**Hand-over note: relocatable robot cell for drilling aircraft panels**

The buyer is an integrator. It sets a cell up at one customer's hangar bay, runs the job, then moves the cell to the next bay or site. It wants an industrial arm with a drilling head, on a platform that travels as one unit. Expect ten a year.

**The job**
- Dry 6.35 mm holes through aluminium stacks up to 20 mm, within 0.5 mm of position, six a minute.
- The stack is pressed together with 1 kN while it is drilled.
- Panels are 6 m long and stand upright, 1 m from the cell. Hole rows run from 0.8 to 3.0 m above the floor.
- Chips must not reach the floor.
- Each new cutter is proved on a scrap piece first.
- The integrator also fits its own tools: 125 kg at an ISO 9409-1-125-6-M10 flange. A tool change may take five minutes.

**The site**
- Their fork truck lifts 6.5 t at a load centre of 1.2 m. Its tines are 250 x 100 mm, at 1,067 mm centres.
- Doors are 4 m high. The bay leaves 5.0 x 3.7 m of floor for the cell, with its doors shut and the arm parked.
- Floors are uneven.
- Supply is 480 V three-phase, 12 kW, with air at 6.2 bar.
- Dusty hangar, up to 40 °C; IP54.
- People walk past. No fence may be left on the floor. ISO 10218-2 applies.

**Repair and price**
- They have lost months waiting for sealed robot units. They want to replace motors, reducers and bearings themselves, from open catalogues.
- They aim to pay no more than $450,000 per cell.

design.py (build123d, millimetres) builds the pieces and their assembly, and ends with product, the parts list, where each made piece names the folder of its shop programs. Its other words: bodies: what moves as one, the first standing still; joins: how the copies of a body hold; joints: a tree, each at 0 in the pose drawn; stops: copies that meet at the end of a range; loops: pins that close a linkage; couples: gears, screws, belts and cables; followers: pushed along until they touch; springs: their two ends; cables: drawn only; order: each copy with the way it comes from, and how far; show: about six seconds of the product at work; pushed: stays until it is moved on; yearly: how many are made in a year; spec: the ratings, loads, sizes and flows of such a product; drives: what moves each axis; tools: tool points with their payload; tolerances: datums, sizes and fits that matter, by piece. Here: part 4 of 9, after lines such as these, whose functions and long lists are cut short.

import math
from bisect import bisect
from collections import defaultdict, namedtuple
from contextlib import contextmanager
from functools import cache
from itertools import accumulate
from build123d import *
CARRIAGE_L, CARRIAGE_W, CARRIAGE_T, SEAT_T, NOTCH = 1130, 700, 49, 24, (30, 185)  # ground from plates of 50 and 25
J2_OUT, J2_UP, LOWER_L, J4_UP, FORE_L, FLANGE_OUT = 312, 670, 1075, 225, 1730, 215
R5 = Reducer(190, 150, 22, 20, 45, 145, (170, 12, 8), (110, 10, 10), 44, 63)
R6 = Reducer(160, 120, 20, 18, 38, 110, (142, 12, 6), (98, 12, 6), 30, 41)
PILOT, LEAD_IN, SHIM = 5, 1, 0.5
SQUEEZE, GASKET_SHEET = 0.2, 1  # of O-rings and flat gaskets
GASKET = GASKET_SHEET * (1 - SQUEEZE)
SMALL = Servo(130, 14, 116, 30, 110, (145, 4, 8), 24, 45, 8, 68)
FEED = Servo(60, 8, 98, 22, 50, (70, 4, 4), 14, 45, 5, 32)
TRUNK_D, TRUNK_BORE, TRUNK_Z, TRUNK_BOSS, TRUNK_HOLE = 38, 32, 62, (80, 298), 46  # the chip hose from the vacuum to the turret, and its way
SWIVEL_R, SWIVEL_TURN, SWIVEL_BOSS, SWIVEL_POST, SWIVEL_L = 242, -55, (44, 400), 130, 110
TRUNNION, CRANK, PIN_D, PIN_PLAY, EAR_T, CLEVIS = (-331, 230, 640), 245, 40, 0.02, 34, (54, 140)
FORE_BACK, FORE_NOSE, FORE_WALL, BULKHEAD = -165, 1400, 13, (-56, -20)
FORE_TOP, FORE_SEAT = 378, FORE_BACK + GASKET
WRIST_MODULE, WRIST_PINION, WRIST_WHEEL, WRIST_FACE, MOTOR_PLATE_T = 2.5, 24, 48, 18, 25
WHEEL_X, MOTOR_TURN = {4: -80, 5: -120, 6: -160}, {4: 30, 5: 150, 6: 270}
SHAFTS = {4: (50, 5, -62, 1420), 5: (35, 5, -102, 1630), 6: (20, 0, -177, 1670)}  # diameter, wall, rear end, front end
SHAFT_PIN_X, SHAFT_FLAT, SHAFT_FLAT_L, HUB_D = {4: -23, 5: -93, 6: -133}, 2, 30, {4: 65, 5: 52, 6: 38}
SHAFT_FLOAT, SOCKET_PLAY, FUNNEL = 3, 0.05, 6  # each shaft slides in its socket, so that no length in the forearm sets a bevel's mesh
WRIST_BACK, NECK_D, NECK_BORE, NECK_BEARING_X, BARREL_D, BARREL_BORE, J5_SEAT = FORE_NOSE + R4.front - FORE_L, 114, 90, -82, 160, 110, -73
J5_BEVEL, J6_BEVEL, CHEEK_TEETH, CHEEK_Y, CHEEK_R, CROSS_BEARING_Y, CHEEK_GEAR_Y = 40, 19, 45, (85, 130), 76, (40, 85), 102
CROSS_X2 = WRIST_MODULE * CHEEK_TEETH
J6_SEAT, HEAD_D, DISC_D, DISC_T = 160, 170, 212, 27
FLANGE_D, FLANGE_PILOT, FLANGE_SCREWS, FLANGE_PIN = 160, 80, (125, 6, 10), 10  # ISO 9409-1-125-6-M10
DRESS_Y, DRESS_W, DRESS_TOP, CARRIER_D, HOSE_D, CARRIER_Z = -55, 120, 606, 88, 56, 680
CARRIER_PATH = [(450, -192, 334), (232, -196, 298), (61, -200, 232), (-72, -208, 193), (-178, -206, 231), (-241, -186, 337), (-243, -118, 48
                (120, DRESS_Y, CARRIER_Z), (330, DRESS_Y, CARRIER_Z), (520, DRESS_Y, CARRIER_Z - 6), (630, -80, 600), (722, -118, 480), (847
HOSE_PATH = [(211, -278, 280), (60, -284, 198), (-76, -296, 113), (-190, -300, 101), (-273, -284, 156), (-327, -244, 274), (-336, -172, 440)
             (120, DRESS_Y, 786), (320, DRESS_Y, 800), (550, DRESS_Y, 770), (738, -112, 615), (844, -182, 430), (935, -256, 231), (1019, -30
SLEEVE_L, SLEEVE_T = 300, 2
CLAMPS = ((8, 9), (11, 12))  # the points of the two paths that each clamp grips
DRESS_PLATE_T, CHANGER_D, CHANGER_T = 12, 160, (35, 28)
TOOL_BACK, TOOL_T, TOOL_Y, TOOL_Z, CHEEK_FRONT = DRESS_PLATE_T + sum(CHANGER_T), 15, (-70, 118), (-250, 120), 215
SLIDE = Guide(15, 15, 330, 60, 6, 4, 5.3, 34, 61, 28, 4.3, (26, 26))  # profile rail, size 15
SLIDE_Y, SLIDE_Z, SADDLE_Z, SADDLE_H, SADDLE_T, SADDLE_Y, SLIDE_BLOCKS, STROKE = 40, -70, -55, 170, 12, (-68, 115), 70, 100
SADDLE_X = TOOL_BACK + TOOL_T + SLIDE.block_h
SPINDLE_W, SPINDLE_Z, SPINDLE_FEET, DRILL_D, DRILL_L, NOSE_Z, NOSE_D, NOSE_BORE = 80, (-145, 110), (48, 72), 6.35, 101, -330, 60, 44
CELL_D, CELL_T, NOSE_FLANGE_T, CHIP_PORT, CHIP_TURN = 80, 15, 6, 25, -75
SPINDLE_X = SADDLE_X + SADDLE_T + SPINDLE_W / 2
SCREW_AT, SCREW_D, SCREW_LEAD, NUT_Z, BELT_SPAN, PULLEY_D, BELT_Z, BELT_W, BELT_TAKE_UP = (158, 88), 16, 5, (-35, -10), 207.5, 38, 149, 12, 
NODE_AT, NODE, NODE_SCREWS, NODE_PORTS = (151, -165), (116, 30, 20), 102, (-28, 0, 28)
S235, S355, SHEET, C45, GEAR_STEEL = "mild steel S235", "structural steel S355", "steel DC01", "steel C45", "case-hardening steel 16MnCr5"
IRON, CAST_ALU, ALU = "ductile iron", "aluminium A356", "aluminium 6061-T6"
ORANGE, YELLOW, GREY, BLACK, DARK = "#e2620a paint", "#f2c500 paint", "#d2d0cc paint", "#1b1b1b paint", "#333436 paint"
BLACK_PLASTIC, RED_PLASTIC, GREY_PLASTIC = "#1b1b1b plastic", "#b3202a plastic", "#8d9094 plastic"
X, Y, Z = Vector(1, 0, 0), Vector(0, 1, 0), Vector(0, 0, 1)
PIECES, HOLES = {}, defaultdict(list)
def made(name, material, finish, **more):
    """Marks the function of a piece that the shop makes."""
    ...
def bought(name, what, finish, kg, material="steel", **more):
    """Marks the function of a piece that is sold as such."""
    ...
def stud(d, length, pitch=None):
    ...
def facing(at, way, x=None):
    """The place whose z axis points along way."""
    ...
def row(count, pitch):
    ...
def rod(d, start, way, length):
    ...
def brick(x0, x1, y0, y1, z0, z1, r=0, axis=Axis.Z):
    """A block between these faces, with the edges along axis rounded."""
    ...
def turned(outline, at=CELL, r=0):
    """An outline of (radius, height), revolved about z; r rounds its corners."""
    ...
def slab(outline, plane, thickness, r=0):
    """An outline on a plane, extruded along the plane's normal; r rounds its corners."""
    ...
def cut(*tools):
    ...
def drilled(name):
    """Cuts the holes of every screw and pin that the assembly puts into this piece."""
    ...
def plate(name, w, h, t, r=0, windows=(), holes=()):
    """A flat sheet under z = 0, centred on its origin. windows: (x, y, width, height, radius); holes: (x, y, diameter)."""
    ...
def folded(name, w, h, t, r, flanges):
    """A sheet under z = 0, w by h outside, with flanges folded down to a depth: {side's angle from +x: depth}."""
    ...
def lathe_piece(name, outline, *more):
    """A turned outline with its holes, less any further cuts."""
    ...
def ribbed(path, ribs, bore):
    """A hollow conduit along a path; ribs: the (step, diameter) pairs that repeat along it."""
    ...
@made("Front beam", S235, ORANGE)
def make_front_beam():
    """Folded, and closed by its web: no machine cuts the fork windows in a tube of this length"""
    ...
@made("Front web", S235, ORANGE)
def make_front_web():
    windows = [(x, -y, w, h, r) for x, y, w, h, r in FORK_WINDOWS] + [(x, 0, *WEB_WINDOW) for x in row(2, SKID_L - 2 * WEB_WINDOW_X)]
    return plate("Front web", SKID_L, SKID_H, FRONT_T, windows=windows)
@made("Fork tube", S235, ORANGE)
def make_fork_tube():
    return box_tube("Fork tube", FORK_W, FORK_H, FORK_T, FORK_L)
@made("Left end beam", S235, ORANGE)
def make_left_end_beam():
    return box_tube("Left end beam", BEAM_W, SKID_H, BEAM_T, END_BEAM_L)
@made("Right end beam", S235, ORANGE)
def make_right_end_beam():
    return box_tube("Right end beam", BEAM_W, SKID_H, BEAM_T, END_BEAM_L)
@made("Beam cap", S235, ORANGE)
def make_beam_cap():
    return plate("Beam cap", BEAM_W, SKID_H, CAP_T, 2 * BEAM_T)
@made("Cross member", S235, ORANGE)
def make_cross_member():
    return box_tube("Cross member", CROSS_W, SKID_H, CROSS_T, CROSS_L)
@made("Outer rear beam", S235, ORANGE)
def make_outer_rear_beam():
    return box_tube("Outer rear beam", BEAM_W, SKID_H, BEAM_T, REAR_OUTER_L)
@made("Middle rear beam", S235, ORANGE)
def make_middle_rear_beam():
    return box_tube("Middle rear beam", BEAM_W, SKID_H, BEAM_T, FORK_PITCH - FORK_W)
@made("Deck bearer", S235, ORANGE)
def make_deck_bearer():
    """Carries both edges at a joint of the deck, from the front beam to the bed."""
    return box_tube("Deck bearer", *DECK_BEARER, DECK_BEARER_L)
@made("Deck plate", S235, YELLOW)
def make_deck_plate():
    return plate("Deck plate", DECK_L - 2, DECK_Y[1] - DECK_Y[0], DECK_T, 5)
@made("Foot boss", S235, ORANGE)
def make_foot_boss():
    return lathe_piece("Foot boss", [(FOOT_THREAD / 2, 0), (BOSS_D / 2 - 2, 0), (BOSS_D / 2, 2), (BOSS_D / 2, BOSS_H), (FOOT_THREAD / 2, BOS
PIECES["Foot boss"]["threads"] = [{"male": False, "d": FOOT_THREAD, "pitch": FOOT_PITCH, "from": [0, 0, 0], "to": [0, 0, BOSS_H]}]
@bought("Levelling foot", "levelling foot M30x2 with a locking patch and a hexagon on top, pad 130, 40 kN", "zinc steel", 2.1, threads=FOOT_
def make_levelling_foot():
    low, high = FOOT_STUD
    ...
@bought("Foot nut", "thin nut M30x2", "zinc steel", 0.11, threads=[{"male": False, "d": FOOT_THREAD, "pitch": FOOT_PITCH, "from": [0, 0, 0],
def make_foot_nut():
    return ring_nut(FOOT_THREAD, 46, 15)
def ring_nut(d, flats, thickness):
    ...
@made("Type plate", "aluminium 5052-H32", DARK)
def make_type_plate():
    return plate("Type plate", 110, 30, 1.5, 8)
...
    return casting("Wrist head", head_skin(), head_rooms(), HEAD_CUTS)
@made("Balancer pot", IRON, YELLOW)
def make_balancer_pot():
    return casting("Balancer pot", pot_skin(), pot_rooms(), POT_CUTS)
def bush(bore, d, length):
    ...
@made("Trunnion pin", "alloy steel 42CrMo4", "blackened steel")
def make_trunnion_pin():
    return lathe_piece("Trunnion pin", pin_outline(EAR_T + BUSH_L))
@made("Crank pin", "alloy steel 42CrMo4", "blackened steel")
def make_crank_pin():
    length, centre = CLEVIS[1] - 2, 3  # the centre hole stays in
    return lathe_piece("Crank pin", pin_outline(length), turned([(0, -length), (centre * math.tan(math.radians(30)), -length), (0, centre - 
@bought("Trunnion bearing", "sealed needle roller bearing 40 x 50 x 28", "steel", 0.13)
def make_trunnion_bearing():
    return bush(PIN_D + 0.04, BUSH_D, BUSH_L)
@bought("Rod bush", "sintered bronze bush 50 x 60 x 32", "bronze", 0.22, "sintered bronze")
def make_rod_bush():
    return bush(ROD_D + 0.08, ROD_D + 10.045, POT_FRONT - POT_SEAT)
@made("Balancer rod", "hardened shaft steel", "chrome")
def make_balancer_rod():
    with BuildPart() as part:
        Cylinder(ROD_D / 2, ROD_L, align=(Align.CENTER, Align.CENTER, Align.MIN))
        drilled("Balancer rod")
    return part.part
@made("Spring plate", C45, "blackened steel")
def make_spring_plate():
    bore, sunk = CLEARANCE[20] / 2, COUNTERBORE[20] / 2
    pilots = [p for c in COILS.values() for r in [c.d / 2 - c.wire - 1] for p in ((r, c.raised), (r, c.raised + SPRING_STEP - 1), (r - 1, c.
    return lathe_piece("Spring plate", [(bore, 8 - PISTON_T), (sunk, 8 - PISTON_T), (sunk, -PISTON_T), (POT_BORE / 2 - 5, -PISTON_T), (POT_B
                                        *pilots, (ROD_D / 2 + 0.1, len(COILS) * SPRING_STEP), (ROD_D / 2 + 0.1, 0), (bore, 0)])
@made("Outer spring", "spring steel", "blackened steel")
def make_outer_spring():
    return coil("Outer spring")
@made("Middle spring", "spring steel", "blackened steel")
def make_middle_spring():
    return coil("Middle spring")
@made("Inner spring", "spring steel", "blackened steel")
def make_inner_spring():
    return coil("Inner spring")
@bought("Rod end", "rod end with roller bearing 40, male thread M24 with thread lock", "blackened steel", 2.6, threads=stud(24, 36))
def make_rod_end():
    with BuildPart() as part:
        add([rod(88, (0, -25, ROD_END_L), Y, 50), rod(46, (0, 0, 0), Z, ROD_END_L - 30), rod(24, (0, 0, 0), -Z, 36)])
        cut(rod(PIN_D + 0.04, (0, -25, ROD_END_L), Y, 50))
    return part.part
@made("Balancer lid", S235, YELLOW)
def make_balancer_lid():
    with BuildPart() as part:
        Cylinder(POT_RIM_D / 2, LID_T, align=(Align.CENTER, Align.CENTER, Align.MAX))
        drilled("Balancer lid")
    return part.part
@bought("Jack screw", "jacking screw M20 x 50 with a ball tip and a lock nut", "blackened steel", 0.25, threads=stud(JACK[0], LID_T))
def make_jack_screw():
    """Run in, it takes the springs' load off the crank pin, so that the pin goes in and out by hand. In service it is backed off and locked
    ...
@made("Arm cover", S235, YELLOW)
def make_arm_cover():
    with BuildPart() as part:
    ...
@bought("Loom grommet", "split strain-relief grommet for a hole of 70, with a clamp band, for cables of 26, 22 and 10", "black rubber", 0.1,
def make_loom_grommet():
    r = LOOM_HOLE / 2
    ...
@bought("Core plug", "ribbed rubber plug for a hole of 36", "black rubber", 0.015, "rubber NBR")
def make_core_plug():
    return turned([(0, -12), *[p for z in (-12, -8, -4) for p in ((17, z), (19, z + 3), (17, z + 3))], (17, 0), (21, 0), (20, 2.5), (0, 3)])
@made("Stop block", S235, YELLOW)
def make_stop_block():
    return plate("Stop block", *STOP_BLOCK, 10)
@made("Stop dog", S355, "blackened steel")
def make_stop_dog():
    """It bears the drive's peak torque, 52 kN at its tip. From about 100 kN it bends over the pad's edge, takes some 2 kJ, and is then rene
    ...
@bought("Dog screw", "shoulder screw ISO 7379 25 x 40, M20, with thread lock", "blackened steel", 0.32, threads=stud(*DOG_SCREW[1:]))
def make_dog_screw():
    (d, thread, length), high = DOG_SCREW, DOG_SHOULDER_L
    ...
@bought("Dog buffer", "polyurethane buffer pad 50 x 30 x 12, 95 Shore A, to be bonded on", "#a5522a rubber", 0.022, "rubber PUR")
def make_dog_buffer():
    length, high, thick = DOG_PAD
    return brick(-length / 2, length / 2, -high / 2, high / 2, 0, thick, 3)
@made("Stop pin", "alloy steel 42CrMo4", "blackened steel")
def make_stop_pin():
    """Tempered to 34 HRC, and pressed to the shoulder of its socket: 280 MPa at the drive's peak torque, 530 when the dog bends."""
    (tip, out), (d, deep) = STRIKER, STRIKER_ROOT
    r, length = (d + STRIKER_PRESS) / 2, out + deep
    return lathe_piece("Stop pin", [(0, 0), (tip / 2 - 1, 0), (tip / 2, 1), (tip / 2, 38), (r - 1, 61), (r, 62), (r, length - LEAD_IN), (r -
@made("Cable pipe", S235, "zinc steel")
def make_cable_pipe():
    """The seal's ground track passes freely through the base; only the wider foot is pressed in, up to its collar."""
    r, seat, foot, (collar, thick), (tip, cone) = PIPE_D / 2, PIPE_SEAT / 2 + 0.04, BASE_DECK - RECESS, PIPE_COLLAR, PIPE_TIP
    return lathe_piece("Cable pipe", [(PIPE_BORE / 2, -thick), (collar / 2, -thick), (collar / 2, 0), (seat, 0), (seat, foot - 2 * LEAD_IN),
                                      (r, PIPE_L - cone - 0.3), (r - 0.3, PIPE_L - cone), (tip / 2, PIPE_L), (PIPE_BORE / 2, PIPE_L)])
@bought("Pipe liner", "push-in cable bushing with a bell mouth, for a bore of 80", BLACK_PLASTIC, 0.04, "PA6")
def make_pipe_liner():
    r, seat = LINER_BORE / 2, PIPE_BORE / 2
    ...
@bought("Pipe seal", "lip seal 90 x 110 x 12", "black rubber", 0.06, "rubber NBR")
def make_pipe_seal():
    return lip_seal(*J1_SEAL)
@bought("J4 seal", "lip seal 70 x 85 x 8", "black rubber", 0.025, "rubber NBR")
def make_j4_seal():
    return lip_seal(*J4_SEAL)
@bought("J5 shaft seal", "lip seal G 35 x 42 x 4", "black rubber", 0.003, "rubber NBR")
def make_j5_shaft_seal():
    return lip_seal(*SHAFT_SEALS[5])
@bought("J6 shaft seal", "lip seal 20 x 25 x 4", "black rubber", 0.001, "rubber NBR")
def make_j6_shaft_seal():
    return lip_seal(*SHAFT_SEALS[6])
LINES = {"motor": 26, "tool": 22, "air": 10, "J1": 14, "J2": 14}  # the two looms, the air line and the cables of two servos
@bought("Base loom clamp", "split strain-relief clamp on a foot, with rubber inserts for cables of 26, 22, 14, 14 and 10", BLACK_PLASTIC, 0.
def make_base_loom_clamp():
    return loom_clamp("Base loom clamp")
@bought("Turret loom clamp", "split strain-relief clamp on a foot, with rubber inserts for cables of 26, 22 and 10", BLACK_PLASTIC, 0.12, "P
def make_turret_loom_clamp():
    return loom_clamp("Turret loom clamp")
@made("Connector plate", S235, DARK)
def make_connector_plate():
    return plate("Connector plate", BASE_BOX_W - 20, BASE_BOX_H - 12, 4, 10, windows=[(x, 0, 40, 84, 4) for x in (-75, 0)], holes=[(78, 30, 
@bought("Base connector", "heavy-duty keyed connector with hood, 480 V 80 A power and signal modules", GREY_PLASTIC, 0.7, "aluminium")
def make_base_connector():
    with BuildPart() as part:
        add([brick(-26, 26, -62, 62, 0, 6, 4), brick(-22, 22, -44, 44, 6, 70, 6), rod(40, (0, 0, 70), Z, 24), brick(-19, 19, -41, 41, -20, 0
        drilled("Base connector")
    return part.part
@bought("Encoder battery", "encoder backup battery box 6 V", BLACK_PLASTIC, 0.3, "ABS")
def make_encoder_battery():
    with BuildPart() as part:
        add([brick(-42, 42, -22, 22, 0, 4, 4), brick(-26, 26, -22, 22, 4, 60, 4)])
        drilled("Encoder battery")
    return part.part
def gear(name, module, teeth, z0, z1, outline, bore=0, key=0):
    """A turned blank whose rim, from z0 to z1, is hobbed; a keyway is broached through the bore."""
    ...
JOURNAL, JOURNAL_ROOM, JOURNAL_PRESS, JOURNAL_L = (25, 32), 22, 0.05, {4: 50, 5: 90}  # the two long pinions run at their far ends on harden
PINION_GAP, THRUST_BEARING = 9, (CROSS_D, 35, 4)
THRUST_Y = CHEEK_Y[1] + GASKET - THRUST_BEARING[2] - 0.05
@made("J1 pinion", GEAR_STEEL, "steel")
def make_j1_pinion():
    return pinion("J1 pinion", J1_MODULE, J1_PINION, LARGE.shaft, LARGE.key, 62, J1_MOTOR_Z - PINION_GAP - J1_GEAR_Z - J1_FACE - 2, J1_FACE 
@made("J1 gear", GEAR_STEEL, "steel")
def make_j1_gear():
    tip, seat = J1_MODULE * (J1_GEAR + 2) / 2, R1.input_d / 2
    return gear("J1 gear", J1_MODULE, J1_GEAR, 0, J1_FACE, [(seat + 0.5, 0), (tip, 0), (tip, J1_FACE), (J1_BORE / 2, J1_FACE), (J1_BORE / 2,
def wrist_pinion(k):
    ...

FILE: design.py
@made("J4 pinion", GEAR_STEEL, "steel")
def make_j4_pinion():
    return wrist_pinion(4)


@made("J5 pinion", GEAR_STEEL, "steel")
def make_j5_pinion():
    return wrist_pinion(5)


@made("J6 pinion", GEAR_STEEL, "steel")
def make_j6_pinion():
    return wrist_pinion(6)


WHEEL_THRUST, THRUST_PLAY = (SHAFTS[5][0], 52, 4), 0.2  # the J5 wheel runs between two thrust bearings, on the J4 wheel and the J6 wheel
WHEEL_TIP, NEEDLE_L, WHEEL_STEP = WRIST_MODULE * (WRIST_WHEEL + 2) / 2, 16, WHEEL_X[5] - WHEEL_X[6] - WHEEL_THRUST[2] - THRUST_PLAY
NEEDLES = {4: (35, 42), 5: (20, 26)}  # in the J4 wheel and the J5 wheel


def wrist_wheel(k, hub, inside):
    return gear(f"J{k} wheel", WRIST_MODULE, WRIST_WHEEL, 0, WRIST_FACE, [(WHEEL_TIP, 0), (WHEEL_TIP, WRIST_FACE), *hub, *inside])


def wheel_bores(k, end):
    tube, needle = SHAFTS[k][0] / 2, (NEEDLES[k][1] - CUP_PRESS) / 2
    return [(tube + 0.5, end), (tube, end - 0.5), (tube, WRIST_FACE), (needle, WRIST_FACE), (needle, 0.5), (needle + 0.5, 0)]


@made("J4 wheel", GEAR_STEEL, "steel")
def make_j4_wheel():
    r, shoulder, end = HUB_D[4] / 2, BEARING_X - WHEEL_X[4], 66
    return wrist_wheel(4, [(r + 4, WRIST_FACE), (r + 4, shoulder), (r, shoulder), (r, end - 1), (r - 1, end)], wheel_bores(4, end))


@made("J5 wheel", GEAR_STEEL, "steel")
def make_j5_wheel():
    r = HUB_D[5] / 2
    return wrist_wheel(5, [(r, WRIST_FACE), (r, WHEEL_STEP - 1), (r - 1, WHEEL_STEP)], wheel_bores(5, WHEEL_STEP))


@made("J6 wheel", GEAR_STEEL, "steel")
def make_j6_wheel():
    r, bore, back = HUB_D[6] / 2, SHAFTS[6][0] / 2, FORE_BACK - WHEEL_X[6]
    return wrist_wheel(6, [(r, WRIST_FACE), (r, WHEEL_STEP - 1), (r - 1, WHEEL_STEP)], [(bore + 0.5, WHEEL_STEP), (bore, WHEEL_STEP - 0.5), (bore, back), (14, back), (14, 0)])


@made("Cheek gear", GEAR_STEEL, "steel")
def make_cheek_gear():
    tip, bore, back, face = WRIST_MODULE * (CHEEK_TEETH + 2) / 2, CROSS_D / 2, CROSS_BEARING_Y[1] + SMALL_BEARING[2] - CHEEK_GEAR_Y, 14
    hub = THRUST_Y - SHIM - CHEEK_GEAR_Y
    return gear("Cheek gear", WRIST_MODULE, CHEEK_TEETH, 0, face, [(bore + 0.5, back), (14, back), (14, 0), (tip, 0), (tip, face), (19, face), (19, hub - 1), (18, hub), (bore, hub), (bore, back + 0.5)])


def drive_shaft(k):
    d, wall, rear, front = SHAFTS[k]
    with BuildPart() as part:
        with BuildSketch():
            Circle(d / 2)
            if wall:
                Circle(d / 2 - wall, mode=Mode.SUBTRACT)
        extrude(amount=front - rear)
        cut(*[brick(-d, d, y, y + SHAFT_FLAT, front - rear - SHAFT_FLAT_L, front - rear) for y in (-d / 2, d / 2 - SHAFT_FLAT)])
        drilled(f"J{k} shaft")
    return part.part


@made("J4 shaft", S355, "steel")
def make_j4_shaft():
    return drive_shaft(4)


@made("J5 shaft", "bearing steel 100Cr6", "steel")
def make_j5_shaft():
    return drive_shaft(5)


@made("J6 shaft", "bearing steel 100Cr6", "steel")
def make_j6_shaft():
    return drive_shaft(6)


BEVELS = ["spiral bevel gearbox set 1:1, module 4, 20 teeth, lapped pair", "spiral bevel gearbox set 1:1, module 2, 19 teeth, lapped pair with hollow stem", "spiral bevel gearbox set 1:1, module 2, 19 teeth, lapped pair"]
NECK_BEARING, NOSE_BEARING, NOSE_BEARING_Z = (55, 80, 26), (25, 37, 14), 35
NECK_SHOULDER = -NECK_BEARING_X - NECK_BEARING[2]
# Each pair stands back to back. A ring nut clamps its outer rings, and a lock nut its inner rings, which closes the preload that is ground into the pair.
Nut = namedtuple("Nut", "thread pitch plain thick")  # plain: the bore of a ring nut, the outside of a lock nut
NUTS = {"Neck ring nut": Nut(82, 1, 73, 8), "Neck lock nut": Nut(55, 1.5, 68, 10), "Nose ring nut": Nut(39, 1, 31, 6), "Nose lock nut": Nut(25, 1, 30, 6)}


def nut_thread(name, start=0, end=None):
    """The nut's own thread; between two heights, the one that it runs on."""
    n = NUTS[name]
    return {"male": (n.plain < n.thread) == (end is None), "d": n.thread, "pitch": n.pitch, "from": [0, 0, start], "to": [0, 0, n.thick if end is None else end]}


def bearing_nut(name):
    """It bears with its face at z = 0; a tube key takes it by four slots."""
    n = NUTS[name]
    with BuildPart() as part:
        add(bush(*sorted((n.thread, n.plain)), n.thick))
        cut(*[Rot(0, 0, a) * brick(-n.thread, n.thread, -2, 2, n.thick - 2, n.thick) for a in (0, 90)])
    return part.part


@bought("Neck ring nut", "bearing ring nut M82x1 x 8, with thread lock", "blackened steel", 0.06, threads=[nut_thread("Neck ring nut")])
def make_neck_ring_nut():
    return bearing_nut("Neck ring nut")


@bought("Neck lock nut", "slim bearing lock nut M55x1.5, 68 x 10, with thread lock", "blackened steel", 0.09, threads=[nut_thread("Neck lock nut")])
def make_neck_lock_nut():
    return bearing_nut("Neck lock nut")


@bought("Nose ring nut", "bearing ring nut M39x1 x 6, with thread lock", "blackened steel", 0.02, threads=[nut_thread("Nose ring nut")])
def make_nose_ring_nut():
    return bearing_nut("Nose ring nut")


@bought("Nose lock nut", "slim bearing lock nut M25x1, 30 x 6, with thread lock", "blackened steel", 0.01, threads=[nut_thread("Nose lock nut")])
def make_nose_lock_nut():
    return bearing_nut("Nose lock nut")


def shim(bore, d, thick=SHIM):
    return turned([(bore / 2, 0), (d / 2, 0), (d / 2, thick), (bore / 2, thick)])


@bought("Neck shim", "shim ring 55 x 62, chosen from 0.1 to 1 in steps of 0.05", "steel", 0.002)
def make_neck_shim():
    """Sets the J5 bevel pinion to its mounting distance."""
    return shim(NECK_BEARING[0] + 0.1, 62)


@bought("Nose shim", "shim ring 25 x 28.5, chosen from 0.1 to 1 in steps of 0.05", "steel", 0.0006)
def make_nose_shim():
    """Sets the J6 bevel pinion to its mounting distance."""
    return shim(NOSE_BEARING[0] + 0.1, 28.5)


@bought("Cheek shim", "shim ring 20 x 35, chosen from 0.1 to 1 in steps of 0.05", "steel", 0.003)
def make_cheek_shim():
    """Each bevel shaft is measured against the cover's stops, and shimmed to 0.05 of end play or less."""
    return shim(CROSS_D + 0.1, THRUST_BEARING[1])


GASKET_STOP_D = 8


@bought("Gasket stop", "ground spacer washer 5.3 x 8 x 0.8", "steel", 0.0002)
def make_gasket_stop():
    """The cover is screwed down on six of them, whatever the torque; they set the gasket's squeeze."""
    return shim(5.3, GASKET_STOP_D, GASKET)


def cone(heel):
    """The pitch cone of a mitre gear whose apex is the origin, along +z."""
    return [(0.7 * heel - 0.4, 0.7 * heel), (heel - 0.4, heel)]


def stem_end(k):
    return FORE_L - SHAFTS[k][3] + SHAFT_FLAT_L - SHAFT_FLOAT


def shaft_socket(k):
    d, end = SHAFTS[k][0], FORE_L - SHAFTS[k][3]
    return flatted(d + SOCKET_PLAY, end - SHAFT_FLOAT, stem_end(k)) + funnel(d, stem_end(k), -1)


NECK_THREAD, NOSE_THREAD = ((z - 1, z + NUTS[name].thick + 1) for name, z in (("Neck lock nut", -NECK_BEARING_X), ("Nose lock nut", NOSE_BEARING_Z + NOSE_BEARING[2])))


def stem(bearing, shoulder, thread, tail):
    """From a pinion's shoulder: the bearing's seat, the lock nut's thread, and a tail that the nut passes over."""
    r, seat = bearing[0] / 2, (bearing[0] + STEM_PRESS) / 2
    return [(seat, shoulder), (seat, thread[0]), (r, thread[0]), (r, thread[1]), (tail / 2, thread[1])]

@bought("J5 bevel pinion", BEVELS[0], "steel", 1.5, threads=[nut_thread("Neck lock nut", *NECK_THREAD), nut_thread("Nose ring nut", 0.7 * J5_BEVEL, NOSE_BEARING_Z)])
def make_j5_bevel_pinion():
    seat, floor, mouth, shoulder = (NOSE_BEARING[1] - RING_PRESS) / 2, NOSE_BEARING_Z + NOSE_BEARING[2], NUTS["Nose ring nut"].thread / 2, NECK_SHOULDER - SHIM
    with BuildPart() as part:
        add(turned([*cone(J5_BEVEL), (J5_BEVEL - 0.4, J5_BEVEL + 5), (31, J5_BEVEL + 8), (31, shoulder), *stem(NECK_BEARING, shoulder, NECK_THREAD, 53), (26.5, stem_end(5) - 3), (25.5, stem_end(5)), (15.5, stem_end(5)),
                    (15.5, floor + 3), (seat - 1.5, floor + 3), (seat - 1.5, floor), (seat, floor), (seat, NOSE_BEARING_Z), (mouth, NOSE_BEARING_Z), (mouth, 0.7 * J5_BEVEL)]))
        cut(shaft_socket(5))
    return part.part


@bought("J6 bevel pinion", BEVELS[1], "steel", 0.25, threads=[nut_thread("Nose lock nut", *NOSE_THREAD)])
def make_j6_bevel_pinion():
    back, shoulder = 0.7 * J5_BEVEL - 0.5, NOSE_BEARING_Z - SHIM
    with BuildPart() as part:
        add(turned([(0, 0.7 * J6_BEVEL), *cone(J6_BEVEL), (J6_BEVEL - 0.4, back), (14.3, back), (14.3, shoulder), *stem(NOSE_BEARING, shoulder, NOSE_THREAD, 23.8), (11.9, stem_end(6)), (0, stem_end(6))]))
        cut(shaft_socket(6))
    return part.part


def bevel_wheel(name, heel, back, d, end):
    """Two flats drive it; a screw through its middle draws its shoulder against the reducer's input."""
    with BuildPart() as part:
        add([turned([(0, 0.7 * heel), *cone(heel), (heel - 0.4, heel + 3), (d / 2 + 4, heel + 3), (d / 2 + 4, back), (0, back)]), flatted(d - PIN_PLAY, back, end)])
        drilled(name)
    return part.part


@bought("J5 bevel wheel", BEVELS[0], "steel", 0.65)
def make_j5_bevel_wheel():
    return bevel_wheel("J5 bevel wheel", J5_BEVEL, -J5_SEAT - R5.back, J5_STEM, STEM_FLOOR[5] - 1 - J5_SEAT)


def bevel_shaft(name):
    end = CHEEK_Y[1]
    with BuildPart() as part:
        add(turned([(0, 0.7 * J6_BEVEL), *cone(J6_BEVEL), (J6_BEVEL - 0.4, J6_BEVEL + 4), (14, J6_BEVEL + 6), (14, CROSS_BEARING_Y[0]), (CROSS_D / 2, CROSS_BEARING_Y[0]), (CROSS_D / 2, end - 1), (CROSS_D / 2 - 1, end), (0, end)]))
        drilled(name)
    return part.part


@bought("J6 cross shaft", BEVELS[1], "steel", 0.4)
def make_j6_cross_shaft():
    return bevel_shaft("J6 cross shaft")


@bought("J6 bevel shaft", BEVELS[2], "steel", 0.4)
def make_j6_bevel_shaft():
    return bevel_shaft("J6 bevel shaft")


@bought("J6 bevel wheel", BEVELS[2], "steel", 0.15)
def make_j6_bevel_wheel():
    return bevel_wheel("J6 bevel wheel", J6_BEVEL, J6_SEAT - R6.back - CROSS_X2, J6_STEM, J6_SEAT + STEM_FLOOR[6] - 1 - CROSS_X2)


def bearing_ring(size, inner, pair=False):
    """pair: two rows back to back, whose balls stand in the inner ring and hold it both ways."""
    bore, d, width = size
    split = (bore + 0.32 * (d - bore)) / 2
    race = [(split, width / 5), (split - (d - bore) / 20, width / 5)] * pair
    if inner:
        half = [(bore / 2, 0.6), (bore / 2 + 0.6, 0), (split, 0), *race]
    else:
        half = [*[(r + 0.02, z + 0.02) for r, z in race[::-1]], (split + 0.02, 0.3), (d / 2 - 3, 0.3), (d / 2 - 3, 0), (d / 2 - 0.6, 0), (d / 2, 0.6)]
    return turned(half + [(r, width - z) for r, z in half[::-1]])


@bought("Small bearing inner", "sealed ball bearing 6204-2RS, 20 x 47 x 14", "steel", 0.035)
def make_small_bearing_inner():
    return bearing_ring(SMALL_BEARING, True)


@bought("Small bearing outer", "sealed ball bearing 6204-2RS, 20 x 47 x 14", "steel", 0.07)
def make_small_bearing_outer():
    return bearing_ring(SMALL_BEARING, False)


@bought("Tail bearing inner", "sealed ball bearing 6004, 20 x 42 x 12", "steel", 0.024)
def make_tail_bearing_inner():
    return bearing_ring(TAIL_BEARING, True)


@bought("Tail bearing outer", "sealed ball bearing 6004, 20 x 42 x 12", "steel", 0.045)
def make_tail_bearing_outer():
    return bearing_ring(TAIL_BEARING, False)


@bought("Shaft bearing inner", "sealed ball bearing 6013, 65 x 100 x 18", "steel", 0.15)
def make_shaft_bearing_inner():
    return bearing_ring(SHAFT_BEARING, True)


@bought("Shaft bearing outer", "sealed ball bearing 6013, 65 x 100 x 18", "steel", 0.29)
def make_shaft_bearing_outer():
    return bearing_ring(SHAFT_BEARING, False)


@bought("Neck bearing inner", "angular-contact ball bearing pair 71911, 55 x 80 x 26", "steel", 0.13)
def make_neck_bearing_inner():
    return bearing_ring(NECK_BEARING, True, pair=True)


@bought("Neck bearing outer", "angular-contact ball bearing pair 71911, 55 x 80 x 26", "steel", 0.23)
def make_neck_bearing_outer():
    return bearing_ring(NECK_BEARING, False, pair=True)


@bought("J4 needle bearing", "drawn-cup needle bearing HK3516", "steel", 0.036)
def make_j4_needle_bearing():
    return bush(NEEDLES[4][0] + 0.04, NEEDLES[4][1], NEEDLE_L)


@bought("J5 needle bearing", "drawn-cup needle bearing HK2016", "steel", 0.019)
def make_j5_needle_bearing():
    return bush(NEEDLES[5][0] + 0.04, NEEDLES[5][1], NEEDLE_L)


@bought("Nose bearing inner", "angular-contact ball bearing pair 71805, 25 x 37 x 14", "steel", 0.016)
def make_nose_bearing_inner():
    return bearing_ring(NOSE_BEARING, True, pair=True)


@bought("Nose bearing outer", "angular-contact ball bearing pair 71805, 25 x 37 x 14", "steel", 0.026)
def make_nose_bearing_outer():
    return bearing_ring(NOSE_BEARING, False, pair=True)


@bought("Pinion needle bearing", "drawn-cup needle bearing HK2516", "steel", 0.027)
def make_pinion_needle_bearing():
    return bush(JOURNAL[0] + 0.04, JOURNAL[1], NEEDLE_L)


@bought("Cheek seal", "axial lip seal 50 x 62 x 6", "black rubber", 0.005, "rubber NBR")
def make_cheek_seal():
    """Closes the gap between the housing and the head's cheek."""
    r, deep = CHEEK_SEAL[0] / 2 + 0.1, CHEEK_SEAL[1]
    lip = deep + CHEEK_Y[0] - BARREL_Y[1] - SEAL_WASHER_T + 0.4
    return turned([(25, 0), (r, 0), (r, deep - 1), (27.5, deep - 1), (30.5, lip), (29, lip), (25, deep - 1)])


@bought("Seal washer", "stainless shim ring 50 x 70 x 0.5", "steel", 0.007, "stainless steel 304")
def make_seal_washer():
    return turned([(25, 0), (35, 0), (35, SEAL_WASHER_T), (25, SEAL_WASHER_T)])


@bought("Thrust bearing", "needle thrust bearing AXK 2035 with two washers, 20 x 35 x 4", "steel", 0.015)
def make_thrust_bearing():
    """Two lead the bevel shafts' thrust into the cheek cover; a third carries the J5 shaft's weight when the forearm points up."""
    return bush(THRUST_BEARING[0] + 0.1, *THRUST_BEARING[1:])


@bought("Wheel thrust bearing", "needle thrust bearing AXK 3552 with two washers, 35 x 52 x 4", "steel", 0.035)
def make_wheel_thrust_bearing():
    """Carries the J5 shaft's weight when the forearm points down."""
    return bush(WHEEL_THRUST[0] + 0.1, *WHEEL_THRUST[1:])


STEADY_L = 25


def steady(k):
    """In the middle of tube k: without it the shaft inside would whirl below its top speed."""
    bore, r = SHAFTS[k + 1][0] / 2 + 0.05, SHAFTS[k][0] / 2 - SHAFTS[k][1] - 0.04
    return turned([(r - 0.15, 0), (r, 0), (r, STEADY_L - 0.5), (r - 0.5, STEADY_L), (bore, STEADY_L), (bore, FUNNEL)])


@bought("J4 steady", "sintered bronze bush 35 x 40 x 25 with a long lead-in", "bronze", 0.05, "sintered bronze")
def make_j4_steady():
    return steady(4)


@bought("J5 steady", "sintered bronze bush 20 x 25 x 25 with a long lead-in", "bronze", 0.03, "sintered bronze")
def make_j5_steady():
    return steady(5)


@made("Neck sleeve", S235, "steel")
def make_neck_sleeve():
    """The cartridge of the bevel pinions' bearing; the J4 reducer clamps its collar."""
    r, seat, floor, (collar, thick) = NECK_BORE / 2 - 0.015, (NECK_BEARING[1] - RING_PRESS) / 2, NECK_BEARING_X - WRIST_BACK, NECK_COLLAR
    face, bore, mouth, (relief, wide) = floor + NECK_BEARING[2], NECK_SLEEVE_BORE / 2, NUTS["Neck ring nut"].thread / 2, SLEEVE_RELIEF
    end = face + SLEEVE_NOSE
    return lathe_piece("Neck sleeve", [(bore, 0), (collar / 2 - 0.2, 0), (collar / 2 - 0.2, thick), (r, thick), (r, end - LEAD_IN), (r - LEAD_IN, end), (mouth, end), (mouth, face), (mouth - 0.5, face), (seat, face - 0.5),
                                       (seat, floor), (bore, floor)], rod(relief, (0, 0, face), Z, wide))  # M82 x 1

PIECES["Neck sleeve"]["threads"] = [nut_thread("Neck ring nut", -NECK_SHOULDER - WRIST_BACK + SLEEVE_RELIEF[1], -NECK_SHOULDER - WRIST_BACK + SLEEVE_NOSE)]


@made("Bearing spacer", S235, "steel")
def make_bearing_spacer():
    bore, r, length = CROSS_D / 2 + 0.1, 14, CROSS_BEARING_Y[1] - CROSS_BEARING_Y[0] - SMALL_BEARING[2]
    return lathe_piece("Bearing spacer", [(bore, 0), (r - 0.5, 0), (r, 0.5), (r, length - 0.5), (r - 0.5, length), (bore, length)])


MOTOR_PLATE = [(-100, 72), (100, 72), (146, 196), (146, 340), (104, 366), (-104, 366), (-146, 340), (-146, 196)]
PLATE_CUTS = [Cut((0, J4_UP, 0), -Z, TAIL_BEARING[1] - RING_PRESS, TAIL_BEARING[2], 0), Cut((0, J4_UP, -TAIL_BEARING[2]), -Z, 34, 2, 0)] + [
    Cut((y, z, -MOTOR_PLATE_T), Z, d, depth, 0) for z, y in MOTOR_PLACES.values() for d, depth in ((SMALL.pilot, 4), (68, MOTOR_PLATE_T))]
ports("Motor plate", [(0, J4_UP + z, -MOTOR_PLATE_T) for z in (36, 58)], Z, MOTOR_PLATE_T, True)


@made("Motor plate", ALU, YELLOW)
def make_motor_plate():
    return casting("Motor plate", slab(MOTOR_PLATE, Plane.XY, -MOTOR_PLATE_T, 14), [], PLATE_CUTS)


@made("Gear case gasket", "rubber NBR", "black rubber")
def make_gear_case_gasket():
    with BuildPart() as part:
        with BuildSketch() as sketch:
            Polygon(*MOTOR_PLATE, align=None)
            fillet(sketch.vertices(), 14)
            with Locations((0, J4_UP)):
                Circle(WHEEL_ROOM / 2, mode=Mode.SUBTRACT)
            with Locations(*[(y, z) for z, y in MOTOR_PLACES.values()]):
                Circle(PINION_ROOM / 2, mode=Mode.SUBTRACT)
        extrude(amount=-GASKET_SHEET)
        drilled("Gear case gasket")
    return part.part


@made("Cheek gasket", "rubber NBR", "black rubber")
def make_cheek_gasket():
    with BuildPart() as part:
        with BuildSketch():
            SlotCenterToCenter(CROSS_X2, 2 * CHEEK_R)
            SlotCenterToCenter(CROSS_X2, 2 * CHEEK_ROOM_R, mode=Mode.SUBTRACT)
        extrude(amount=-GASKET_SHEET)
        drilled("Cheek gasket")
    return part.part


@made("Cheek cover", S235, YELLOW)
def make_cheek_cover():
    with BuildPart() as part:
        with BuildSketch():
            SlotCenterToCenter(CROSS_X2, 2 * CHEEK_R)
        extrude(amount=-CHEEK_COVER_T)
        drilled("Cheek cover")
    return part.part


FLANGE_T = FLANGE_OUT - J6_SEAT - R6.front


@made("Tool flange", C45, "blackened steel")
def make_tool_flange():
    r, seat, back = FLANGE_D / 2, R6.output / 2, -FLANGE_T - PILOT
    return lathe_piece("Tool flange", [(0, -FLANGE_T), (seat, -FLANGE_T), (seat, back + 0.5), (seat + 0.5, back), (r - 1, back), (r, back + 1), (r, -1), (r - 1, 0),
                                       (FLANGE_PILOT / 2 + 0.5, 0), (FLANGE_PILOT / 2, -0.5), (FLANGE_PILOT / 2, -8), (0, -8)])  # ISO 9409-1-125-6-M10


# ================================================================ dress pack
DRESS = "robot dress pack kit: segmented carrier 88, chip hose 56 with a wear sleeve, sprung guide and two clamps"
GUIDE_X, DRESS_T = (-155, 560), 4
DRESS_MID = sum(DRESS_PADS) / 2


DRESS_L, DRESS_FOOT, GUIDE_WEB, GUIDE_SCREW_Z, CLIP_OUT, CLIP_X = 440, 58, 50, DRESS_TOP - 16, 55, 95


@made("Dress bracket", SHEET, BLACK)
def make_dress_bracket():
    with BuildPart() as part:
        add(folded("Dress bracket", DRESS_L, DRESS_FOOT, DRESS_T, DRESS_T, {90: DRESS_TOP - FORE_TOP}))
        drilled("Dress bracket")
    return part.part


def on_path(path, k):
    """The place at a conduit's k-th point, with z along it."""
    spine = Edge.make_spline([Vector(p) for p in path])
    return facing(path[k], spine.tangent_at(spine.param_at_point(path[k])), None if k else Y)


@bought("Dress guide", DRESS, BLACK, 6, "aluminium")
def make_dress_guide():
    half, floor = DRESS_W / 2 - DRESS_T, CARRIER_Z - CARRIER_D / 2 - 8
    with BuildPart() as part:
        add([brick(DRESS_MID - DRESS_L / 2, GUIDE_X[1] - 70, DRESS_Y - half, DRESS_Y + half, floor - GUIDE_WEB - 12, floor, 6, Axis.X), brick(GUIDE_X[0], 20, DRESS_Y - 22, DRESS_Y + 22, floor - 112, floor - 58, 5, Axis.X)])
        add(brick(GUIDE_X[1] - 180, GUIDE_X[1], DRESS_Y - 30, DRESS_Y + 30, floor - 105, floor - 40, 8, Axis.Y))
        rings = [(on_path(path, k), d) for clamp in CLAMPS for path, k, d in zip((CARRIER_PATH, HOSE_PATH), clamp, (CARRIER_D, HOSE_D))]
        add([place * rod(d + 36, (0, 0, -18), Z, 36) for place, d in rings])
        add([brick(CARRIER_PATH[k][0] - 14, CARRIER_PATH[k][0] + 14, DRESS_Y - 24, DRESS_Y + 24, floor - 50, floor + 2) for k, _ in CLAMPS])
        cut(*[place * rod(d - 4, (0, 0, -50), Z, 100) for place, d in rings])
        cut(make_cable_carrier(), make_chip_hose())  # the clamps' ribs lie in the conduits' grooves
        drilled("Dress guide")
    return part.part


JUNCTION_PORTS, JUNCTION_BAR = {"motor": -40, "tool": 40, "air": 0}, 130


@bought("Elbow junction box", "junction box IP67 with keyed sockets for four servos and the tool loom, 480 V, and a split strain-relief bar", BLACK, 1.1, "aluminium")
def make_elbow_junction_box():
    with BuildPart() as part:
        add([brick(-100, 100, -30, 30, 0, 4, 6), brick(-80, 80, -55, 55, 0, 70, 8)])
        add([brick(-72, 72, -19, 19, JUNCTION_BAR - 10, JUNCTION_BAR + 10, 4), *[rod(12, (x, 0, 70), Z, JUNCTION_BAR - 70) for x in (-64, 64)]])
        cut(*[rod(LINES[line], (x, 0, JUNCTION_BAR - 10), Z, 20) for line, x in JUNCTION_PORTS.items()])
        drilled("Elbow junction box")
    return part.part


CLIPS = {"Hose clip": (HOSE_D, CLIP_OUT, 28), "Trunk clip": (TRUNK_D, SEAT_T + TRUNK_Z, 24), "Servo cable clip": (LINES["J1"], 45, 16), "Lead clip": (6, 24, 10)}  # what it grips, how far off its seat, width


def clip(name):
    """A split ring along y, on a post with a stud M6."""
    d, out, wide = CLIPS[name]
    with BuildPart() as part:
        add([rod(6, (0, 0, 0), -Z, 8), rod(wide - 1, (0, 0, 0), Z, out - d / 2), rod(d + wide / 2 + 2, (0, -wide / 2, out), Y, wide)])
        cut(rod(d, (0, -wide / 2, out), Y, wide))
    return part.part


@bought("Hose clip", "hose clamp 56 with stud M6", BLACK_PLASTIC, 0.08, "PA6", threads=stud(6, 8))
def make_hose_clip():
    return clip("Hose clip")


@bought("Trunk clip", "hose clamp 38 on a post, with stud M6", BLACK_PLASTIC, 0.06, "PA6", threads=stud(6, 8))
def make_trunk_clip():
    return clip("Trunk clip")


@bought("Servo cable clip", "cable clamp 14 on a post, with stud M6", BLACK_PLASTIC, 0.02, "PA6", threads=stud(6, 8))
def make_servo_cable_clip():
    return clip("Servo cable clip")


@bought("Lead clip", "cable clamp 6 on a post, with stud M6", BLACK_PLASTIC, 0.005, "PA6", threads=stud(6, 8))
def make_lead_clip():
    return clip("Lead clip")


@bought("Trunk grommet", "split push-in grommet for a hole of 46 and a hose of 38", "black rubber", 0.025, "rubber EPDM")
def make_trunk_grommet():
    r = TRUNK_HOLE / 2
    return turned([(TRUNK_D / 2, -22), (r - 1, -22), (r + 0.8, -19), (r + 0.8, 0), (r + 5, 0), (r + 5, 4), (TRUNK_D / 2, 4)])


@bought("Hose swivel", "sealed swivel coupling with two clamped cuffs, for hoses of 38 and 56, on a post with stud M12 and thread lock", BLACK, 0.5, "aluminium", threads=stud(12, 18))
def make_hose_swivel():
    """The narrow hose turns in its cuff, so that J1 doesn't twist it."""
    half = SWIVEL_L / 2
    with BuildPart() as part:
        add([rod(12, (0, 0, 0), -Z, 18), rod(30, (0, 0, 0), Z, SWIVEL_POST - TRUNK_BORE / 2 - 6)])
        add(turned([(TRUNK_D / 2, -half), (TRUNK_D / 2 + 5, -half), (TRUNK_D / 2 + 5, -20), (HOSE_D / 2 + 5, -18), (HOSE_D / 2 + 5, half), (HOSE_D / 2, half), (HOSE_D / 2, half - 25),
                    (CHIP_DUCT / 2, half - 25), (TRUNK_BORE / 2, 15), (TRUNK_BORE / 2, 25 - half), (TRUNK_D / 2, 25 - half)], Pos(0, 0, SWIVEL_POST) * ON_Y))
    return part.part


@bought("Cable carrier", DRESS, BLACK_PLASTIC, 6, "PA6-GF30")
def make_cable_carrier():
    return ribbed(CARRIER_PATH, ((6, CARRIER_D), (22, CARRIER_D - 3), (8, CARRIER_D - 14)), 60)


@bought("Chip hose", DRESS, "#8a8481 plastic", 1.6, "PVC")
def make_chip_hose():
    return ribbed(HOSE_PATH, ((9, HOSE_D), (9, HOSE_D - 3)), 46)


@bought("Hose sleeve", DRESS, BLACK_PLASTIC, 0.1, "PA6")
def make_hose_sleeve():
    """Covers the hose where it slides along the carrier."""
    spine = Edge.make_spline([Vector(p) for p in HOSE_PATH])
    with BuildPart() as part:
        with BuildSketch(Plane(on_path(HOSE_PATH, 0))):
            Circle(HOSE_D / 2 + SLEEVE_T)
            Circle(HOSE_D / 2 + 0.02, mode=Mode.SUBTRACT)
        sweep(path=spine.trim(0, SLEEVE_L / spine.length))
    return part.part


# ================================================================ drilling head
DRESS_PLATE_D, LOBES = 236, (((0, 140), 36), ((-135, -115), HOSE_D + 2), ((135, -115), CARRIER_D + 2))  # air lines, chip hose, carrier


@made("Dress plate", ALU, BLACK)
def make_dress_plate():
    with BuildPart() as part:
        with BuildSketch() as sketch:
            Circle(DRESS_PLATE_D / 2)
            for at, d in LOBES:
                SlotCenterPoint(Vector(at) / 2, at, d + 36)
            fillet(sketch.vertices().filter_by(lambda v: abs(Vector(v).length - DRESS_PLATE_D / 2) < 0.01 and abs(v.Y) > 1), 12)
            for at, d in LOBES:
                with Locations(at):
                    Circle(d / 2, mode=Mode.SUBTRACT)
            Circle(FLANGE_PILOT / 2 + 0.2, mode=Mode.SUBTRACT)
        extrude(amount=-DRESS_PLATE_T)
        drilled("Dress plate")
    return part.part


END_CLAMP_L, END_CLAMP_T, END_CLAMP_SCREWS = 24, 5, 23  # short enough to pass the wrist's cheek; the screws' circle is so much wider than the conduit


def end_clamp(name, d, bore):
    """Its ribs stand in the conduit's grooves, and its spigot runs through the dress plate."""
    r = d / 2
    ribs = [p for z in (18, 9) for p in ((r, z + 2), (r - 1.5, z + 1), (r - 1.5, z - 1), (r, z - 2))]
    with BuildPart() as part:
        add(turned([(bore / 2, -DRESS_PLATE_T), (r + 0.7, -DRESS_PLATE_T), (r + 0.7, 0), (r + 18, 0), (r + 18, END_CLAMP_T), (r + 6, END_CLAMP_T), (r + 6, END_CLAMP_L), (r, END_CLAMP_L), *ribs, (r, 0), (bore / 2, 0)]))
        drilled(name)
    return part.part


@bought("Carrier end clamp", "split end clamp with a flange, for a segmented carrier 88", BLACK_PLASTIC, 0.14, "PA6-GF30")
def make_carrier_end_clamp():
    return end_clamp("Carrier end clamp", CARRIER_D, 60)


@bought("Hose end clamp", "screw-on cuff with a flange and a face seal, for a ribbed hose 56", BLACK_PLASTIC, 0.07, "PA6-GF30")
def make_hose_end_clamp():
    return end_clamp("Hose end clamp", HOSE_D, CHIP_DUCT)


CHANGER = "pneumatic tool changer 150 kg, fail-safe lock with two monitored 24 V valves in series, modules for 480 V, 24 V, Ethernet, fieldbus, air and a chip duct of 46"
AIR_MODULE, POWER_MODULE, CHIP_DUCT = (-166, -82, -146, 78), (82, 184, -164, -20), 46  # across the flange


def changer_module(edges, z0, z1):
    """One half of a module, with the lug that carries it."""
    side = math.copysign(1, edges[0])
    return brick(*edges, z0, z1, 8) + brick(*sorted((side * 60, side * 90)), -50, -25, z0 + 2, z1 - 2)


@bought("Changer master", CHANGER, BLACK, 3.7, "aluminium")
def make_changer_master():
    with BuildPart() as part:
        add([rod(CHANGER_D, (0, 0, 0), Z, CHANGER_T[0]), rod(FLANGE_PILOT, (0, 0, 0), -Z, DRESS_PLATE_T + 6), rod(70, (0, 0, CHANGER_T[0]), Z, 20)])
        add(changer_module(POWER_MODULE, 0, CHANGER_T[0]))  # the carrier ends in it
        drilled("Changer master")
    return part.part


@bought("Changer air module", CHANGER, "#c9651b paint", 1.1, "aluminium")
def make_changer_air_module():
    """The master's half, with the lock's valves; its ports shut when the tool is off."""
    with BuildPart() as part:
        add([changer_module(AIR_MODULE, 0, CHANGER_T[0]), *[rod(26, (AIR_MODULE[0], y, CHANGER_T[0] / 2), -X, 14) for y in row(3, 48)]])
        cut(rod(CHANGER_D, (0, 0, 0), Z, CHANGER_T[0]), rod(CHIP_DUCT, (*LOBES[1][0], 0), Z, CHANGER_T[0]))
    return part.part


@bought("Changer tool plate", CHANGER, "#c9651b paint", 3.2, "aluminium")
def make_changer_tool_plate():
    with BuildPart() as part:
        add([rod(CHANGER_D, (0, 0, 0), Z, CHANGER_T[1]), *[changer_module(edges, 0, CHANGER_T[1] - 2) for edges in (AIR_MODULE, POWER_MODULE)]])
        cut(rod(70, (0, 0, 0), Z, 20), turned([(0, 0), (CHIP_DUCT / 2, 0), (CHIP_PORT / 2, CHANGER_T[1] - 2), (0, CHANGER_T[1] - 2)], Pos(LOBES[1][0])))
        drilled("Changer tool plate")
    return part.part


@made("Head back plate", ALU, "aluminium")
def make_head_back_plate():
    return plate("Head back plate", TOOL_Y[1] - TOOL_Y[0], TOOL_Z[1] - TOOL_Z[0], TOOL_T)


@made("Head cheek", ALU, "aluminium")
def make_head_cheek():
    """Two of them close the head to a box, and lead the thrust from the top plate to the foot."""
    return plate("Head cheek", CHEEK_FRONT - TOOL_BACK, TOOL_Z[1] - TOOL_Z[0], TOOL_T, windows=[(6, z, 80, 135, 15) for z in row(2, 165)])


SHORT_GUIDE, BALL_SCREW = "profile rail guide size 15, rail 330 with two blocks", "ground ball screw 16 x 5 with flanged nut and bearing unit"


@bought("Feed rail", SHORT_GUIDE, "steel", 0.48)
def make_feed_rail():
    return profile_rail("Feed rail", SLIDE)


@bought("Feed block", SHORT_GUIDE, "steel", 0.18)
def make_feed_block():
    return guide_block("Feed block", SLIDE)


@made("Saddle", ALU, "aluminium")
def make_saddle():
    return plate("Saddle", SADDLE_Y[1] - SADDLE_Y[0], SADDLE_H, SADDLE_T, 5)


NUT_D, NUT_BLOCK = 28, (SADDLE_X + SADDLE_T, 186, 60, 116)
NUT_BLOCK_MID = ((NUT_BLOCK[0] + NUT_BLOCK[1]) / 2, (NUT_BLOCK[2] + NUT_BLOCK[3]) / 2)
NUT_CUTS = [Cut((SCREW_AT[0] - NUT_BLOCK_MID[0], SCREW_AT[1] - NUT_BLOCK_MID[1], 0), -Z, NUT_D + 0.1, NUT_Z[1] - NUT_Z[0], 0)]


@made("Nut block", ALU, "aluminium")
def make_nut_block():
    w, h = NUT_BLOCK[1] - NUT_BLOCK[0], NUT_BLOCK[3] - NUT_BLOCK[2]
    return casting("Nut block", brick(-w / 2, w / 2, -h / 2, h / 2, NUT_Z[0] - NUT_Z[1], 0, 3), [], NUT_CUTS)


TOP_PLATE, FOOT_PLATE = (TOOL_BACK, CHEEK_FRONT, -157, TOOL_Y[1] + TOOL_T), (TOOL_BACK, 240, TOOL_Y[0] - TOOL_T, TOOL_Y[1] + TOOL_T)
FEED_MOTOR_AT = (SCREW_AT[0], SCREW_AT[1] - BELT_SPAN)
SENSORS, CAMERA_AT, SENSOR_D, SENSOR_TOP = [(x, y) for x in (155, 222) for y in (-56, 56)], (SPINDLE_X, 96), 12, 31  # clear of the saddle's stroke


def head_plate(name, edges, holes):
    x0, x1, y0, y1 = edges
    return plate(name, x1 - x0, y1 - y0, TOOL_T, 4, holes=[(x - (x0 + x1) / 2, y - (y0 + y1) / 2, d) for x, y, d in holes])


@made("Head top plate", ALU, "aluminium")
def make_head_top_plate():
    return head_plate("Head top plate", TOP_PLATE, [(*SCREW_AT, 49), (*FEED_MOTOR_AT, FEED.pilot + 2 * BELT_TAKE_UP)])


@made("Pressure foot", ALU, "aluminium")
def make_pressure_foot():
    return head_plate("Pressure foot", FOOT_PLATE, [(SPINDLE_X, 0, NOSE_BORE + 2)])


NOSE_TOP = TOOL_Z[0] - TOOL_T - CELL_T
NOSE_L, CHIP_Z, TAIL_R = NOSE_TOP - NOSE_Z, NOSE_TOP - 22, (19, 54)


@bought("Load cell", "ring load cell 5 kN with built-in amplifier, 24 V, fieldbus", "steel", 0.35, "stainless steel 304")
def make_load_cell():
    """The arm presses the nose on the skin until this reads the clamp force, and holds it there."""
    with BuildPart() as part:
        add(turned([(NOSE_BORE / 2 + 1, 0), (CELL_D / 2, 0), (CELL_D / 2, CELL_T), (NOSE_BORE / 2 + 1, CELL_T)]))
        drilled("Load cell")
    return part.part


@made("Nose piece", "aluminium 7075-T6", "#b3202a paint")
def make_nose_piece():
    return lathe_piece("Nose piece", [(6, -NOSE_L), (13, -NOSE_L), (NOSE_D / 2, 12 - NOSE_L), (NOSE_D / 2, -NOSE_FLANGE_T), (CELL_D / 2, -NOSE_FLANGE_T), (CELL_D / 2, -1), (CELL_D / 2 - 1, 0),
                                      (NOSE_BORE / 2, 0), (NOSE_BORE / 2, 12 - NOSE_L), (6, 12 - NOSE_L)])


@bought("Hose tail", "plain hose tail 25 x 35", "aluminium", 0.01, "aluminium")
def make_hose_tail():
    return bush(CHIP_PORT - 2, CHIP_PORT - 0.05, TAIL_R[1] - TAIL_R[0])


@bought("Distance sensor", "ultrasonic distance sensor M12x1 x 58 with its upper nut, 20 to 200 mm, 24 V, 0 to 10 V", "chrome", 0.04, threads=stud(SENSOR_D, TOOL_T + 12, 1))
def make_distance_sensor():
    r = SENSOR_D / 2
    return turned([(0, -TOOL_T - 12), (r, -TOOL_T - 12), (r, 0), (9, 0), (9, 3), (r, 3), (r, SENSOR_TOP), (0, SENSOR_TOP)])


@bought("Sensor nut", "thin nut M12x1", "zinc steel", 0.005, threads=[{**stud(SENSOR_D, 4, 1)[0], "male": False}])
def make_sensor_nut():
    return ring_nut(SENSOR_D, 17, 4)


@bought("Camera", "machine vision camera 24 V 4 W with lens and ring light", "#4a4a30 paint", 0.25, "aluminium")
def make_camera():
    with BuildPart() as part:
        add([brick(-17, 17, -17, 17, -24, 0, 3), rod(32, (0, 0, -24), -Z, 10)])
        drilled("Camera")
    return part.part


@bought("Head node", "fieldbus node IP67 24 V 3 W, with a fieldbus port for the load cell and an RS-485 port for the sensor board, both with 24 V", BLACK_PLASTIC, 0.18, "PA6-GF30")
def make_head_node():
    w, h, high = NODE
    with BuildPart() as part:
        add([brick(-w / 2, w / 2, -h / 2, h / 2, 0, 5, 4), brick(14 - w / 2, w / 2 - 14, -h / 2, h / 2, 0, high, 3), *[rod(14, (x, 0, high), Z, 8) for x in NODE_PORTS]])
        drilled("Head node")
    return part.part


SPINDLE = "electric drilling spindle motor 4.7 kW, 2.5 N m, 18000 rpm, with encoder, HSK 40 holder, and a jacket that is cooled by compressed air"
AIR_PORTS = (-16, 16)


@bought("Spindle", SPINDLE, "aluminium", 6.5, "aluminium")
def make_spindle():
    half, (bottom, top) = SPINDLE_W / 2, SPINDLE_Z
    with BuildPart() as part:
        add([brick(-half, half, -half, half, bottom, top, 10), brick(-half, 10 - half, -SPINDLE_FEET[0] - 8, SPINDLE_FEET[0] + 8, SADDLE_Z - SADDLE_H / 2, SADDLE_Z + SADDLE_H / 2)])
        add([rod(26, (half, 0, top - 35), X, 14), *[rod(14, (half, y, top - 75), X, 12) for y in AIR_PORTS], rod(16, (half, 0, bottom + 50), X, 20)])  # plug, cooling and sealing air, silencer
        cut(*[brick(x - 2, x + 2, y - 5, y + 5, bottom + 45, top - 30) for x in row(5, 9) for y in (-half, half)])  # fins
        cut(turned([(0, bottom), (15.05, bottom), (15.05, bottom + 45), (24.5, bottom + 45), (24.5, top - 60), (15.05, top - 60), (15.05, top - 25), (0, top - 25)]))
        drilled("Spindle")
    return part.part


@bought("Spindle rotor", SPINDLE, "steel", 2.4)
def make_spindle_rotor():
    (bottom, top), bore = SPINDLE_Z, DRILL_D / 2 - 0.01
    with BuildPart() as part:
        add(turned([(bore, bottom - 44), (11, bottom - 44), (14, bottom - 20), (20, bottom - 18), (20, bottom - 1), (15, bottom - 1), (15, bottom + 45.1), (24, bottom + 45.1), (24, top - 60.1), (15, top - 60.1),
                    (15, top - 26), (0, top - 26), (0, bottom - 19), (bore, bottom - 19)]))  # HSK 40 holder with a shrink bore
    return part.part


@bought("Drill bit", "carbide twist drill 6.35 x 101, flutes 63", "steel", 0.02)
def make_drill_bit():
    """At full stroke it stands 35 out of the nose: a stack of 25, its point and the break-out leave 6 of the stroke."""
    tip = SPINDLE_Z[0] - 19 - DRILL_L
    return turned([(0, tip), (DRILL_D / 2, tip + 1.5), (DRILL_D / 2, SPINDLE_Z[0] - 19), (0, SPINDLE_Z[0] - 19)])


PLATE_TOP, PULLEY_BORE = TOOL_Z[1] + TOOL_T, FEED.shaft


@bought("Ball screw", BALL_SCREW, "steel", 0.5)
def make_ball_screw():
    with BuildPart() as part:
        add(turned([(0, NUT_Z[0] - STROKE - 25), (SCREW_D / 2, NUT_Z[0] - STROKE - 25), (SCREW_D / 2, TOOL_Z[1] + 4), (11, TOOL_Z[1] + 4), (11, PLATE_TOP), (PULLEY_BORE / 2, PLATE_TOP), (PULLEY_BORE / 2, BELT_Z - 2), (0, BELT_Z - 2)]))
        add(keyed(PULLEY_BORE, FEED.key, BELT_Z - 2, BELT_Z + BELT_W + 4))
    return part.part


@bought("Ball nut", BALL_SCREW, "steel", 0.2)
def make_ball_nut():
    with BuildPart() as part:
        add(turned([(SCREW_D / 2 + 0.03, -32), (NUT_D / 2, -32), (NUT_D / 2, 0), (24, 0), (24, 10), (SCREW_D / 2 + 0.03, 10)]))
        drilled("Ball nut")
    return part.part


@bought("Screw bearing", BALL_SCREW, "blackened steel", 0.25)
def make_screw_bearing():
    with BuildPart() as part:
        add(turned([(SCREW_D / 2 + 0.1, -TOOL_T), (24.4, -TOOL_T), (24.4, 0), (36, 0), (36, 6), (PULLEY_BORE / 2 + 0.05, 6), (PULLEY_BORE / 2 + 0.05, 0.05), (11.03, 0.05), (11.03, 3.95 - TOOL_T), (SCREW_D / 2 + 0.1, 3.95 - TOOL_T)]))
        drilled("Screw bearing")
    return part.part


@bought("Feed motor", FEED_SERVO, BLACK, 1.3)
def make_feed_motor():
    return servo_case("Feed motor", FEED)


@bought("Feed rotor", FEED_SERVO, "steel", 0.4)
def make_feed_rotor():
    return servo_rotor("Feed rotor", FEED)


@bought("Feed encoder", FEED_SERVO, BLACK_PLASTIC, 0.1, "PA6-GF30")
def make_feed_encoder():
    return servo_cap(FEED)


@bought("Feed pulley", "toothed pulley 5M, 24 teeth, bore 14 with keyway, tapped for a set screw", "aluminium", 0.06, "aluminium")
def make_feed_pulley():
    r = PULLEY_D / 2
    with BuildPart() as part:
        add(turned([(0, -2), (r + 4, -2), (r + 4, -0.3), (r, -0.3), (r, BELT_W + 0.3), (r + 4, BELT_W + 0.3), (r + 4, BELT_W + 2), (0, BELT_W + 2)]))
        cut(keyed(PULLEY_BORE, FEED.key, -3, BELT_W + 3))
        drilled("Feed pulley")
    return part.part


@bought("Feed belt", "toothed belt 535-5M-12", "black rubber", 0.03, "rubber CR")
def make_feed_belt():
    with BuildPart() as part:
        with BuildSketch():
            SlotCenterToCenter(BELT_SPAN, PULLEY_D + 4, rotation=90)
            SlotCenterToCenter(BELT_SPAN, PULLEY_D, rotation=90, mode=Mode.SUBTRACT)
        extrude(amount=BELT_W)
    return part.part


BELT_GUARD, GUARD_WALL, GUARD_EAR = (81, TOP_PLATE[3] - TOP_PLATE[2], 36), 2.5, 48


@made("Belt guard", "PA12", BLACK_PLASTIC)
def make_belt_guard():
    w, length, high = BELT_GUARD
    with BuildPart() as part:
        add([brick(-w / 2, w / 2, -length / 2, length / 2, 0, high, 10), brick(-GUARD_EAR - 7, GUARD_EAR + 7, -10, 10, 0, GUARD_WALL + 0.5, 4)])
        cut(brick(GUARD_WALL - w / 2, w / 2 - GUARD_WALL, GUARD_WALL - length / 2, length / 2 - GUARD_WALL, 0, high - GUARD_WALL, 10 - GUARD_WALL))
        drilled("Belt guard")
    return part.part


@bought("Wide washer", "wide washer ISO 7093 M4, 4.3 x 12 x 1", "zinc steel", 0.001)
def make_wide_washer():
    return turned([(2.15, 0), (6, 0), (6, 1), (2.15, 1)])


FEED_BUFFER = 10


@bought("Feed buffer", "rubber buffer 12 x 10 with stud M5", "black rubber", 0.004, "rubber", threads=stud(5, 8))
def make_feed_buffer():
    return turned([(0, -8), (2.5, -8), (2.5, 0), (6, 0), (6, FEED_BUFFER), (0, FEED_BUFFER)])
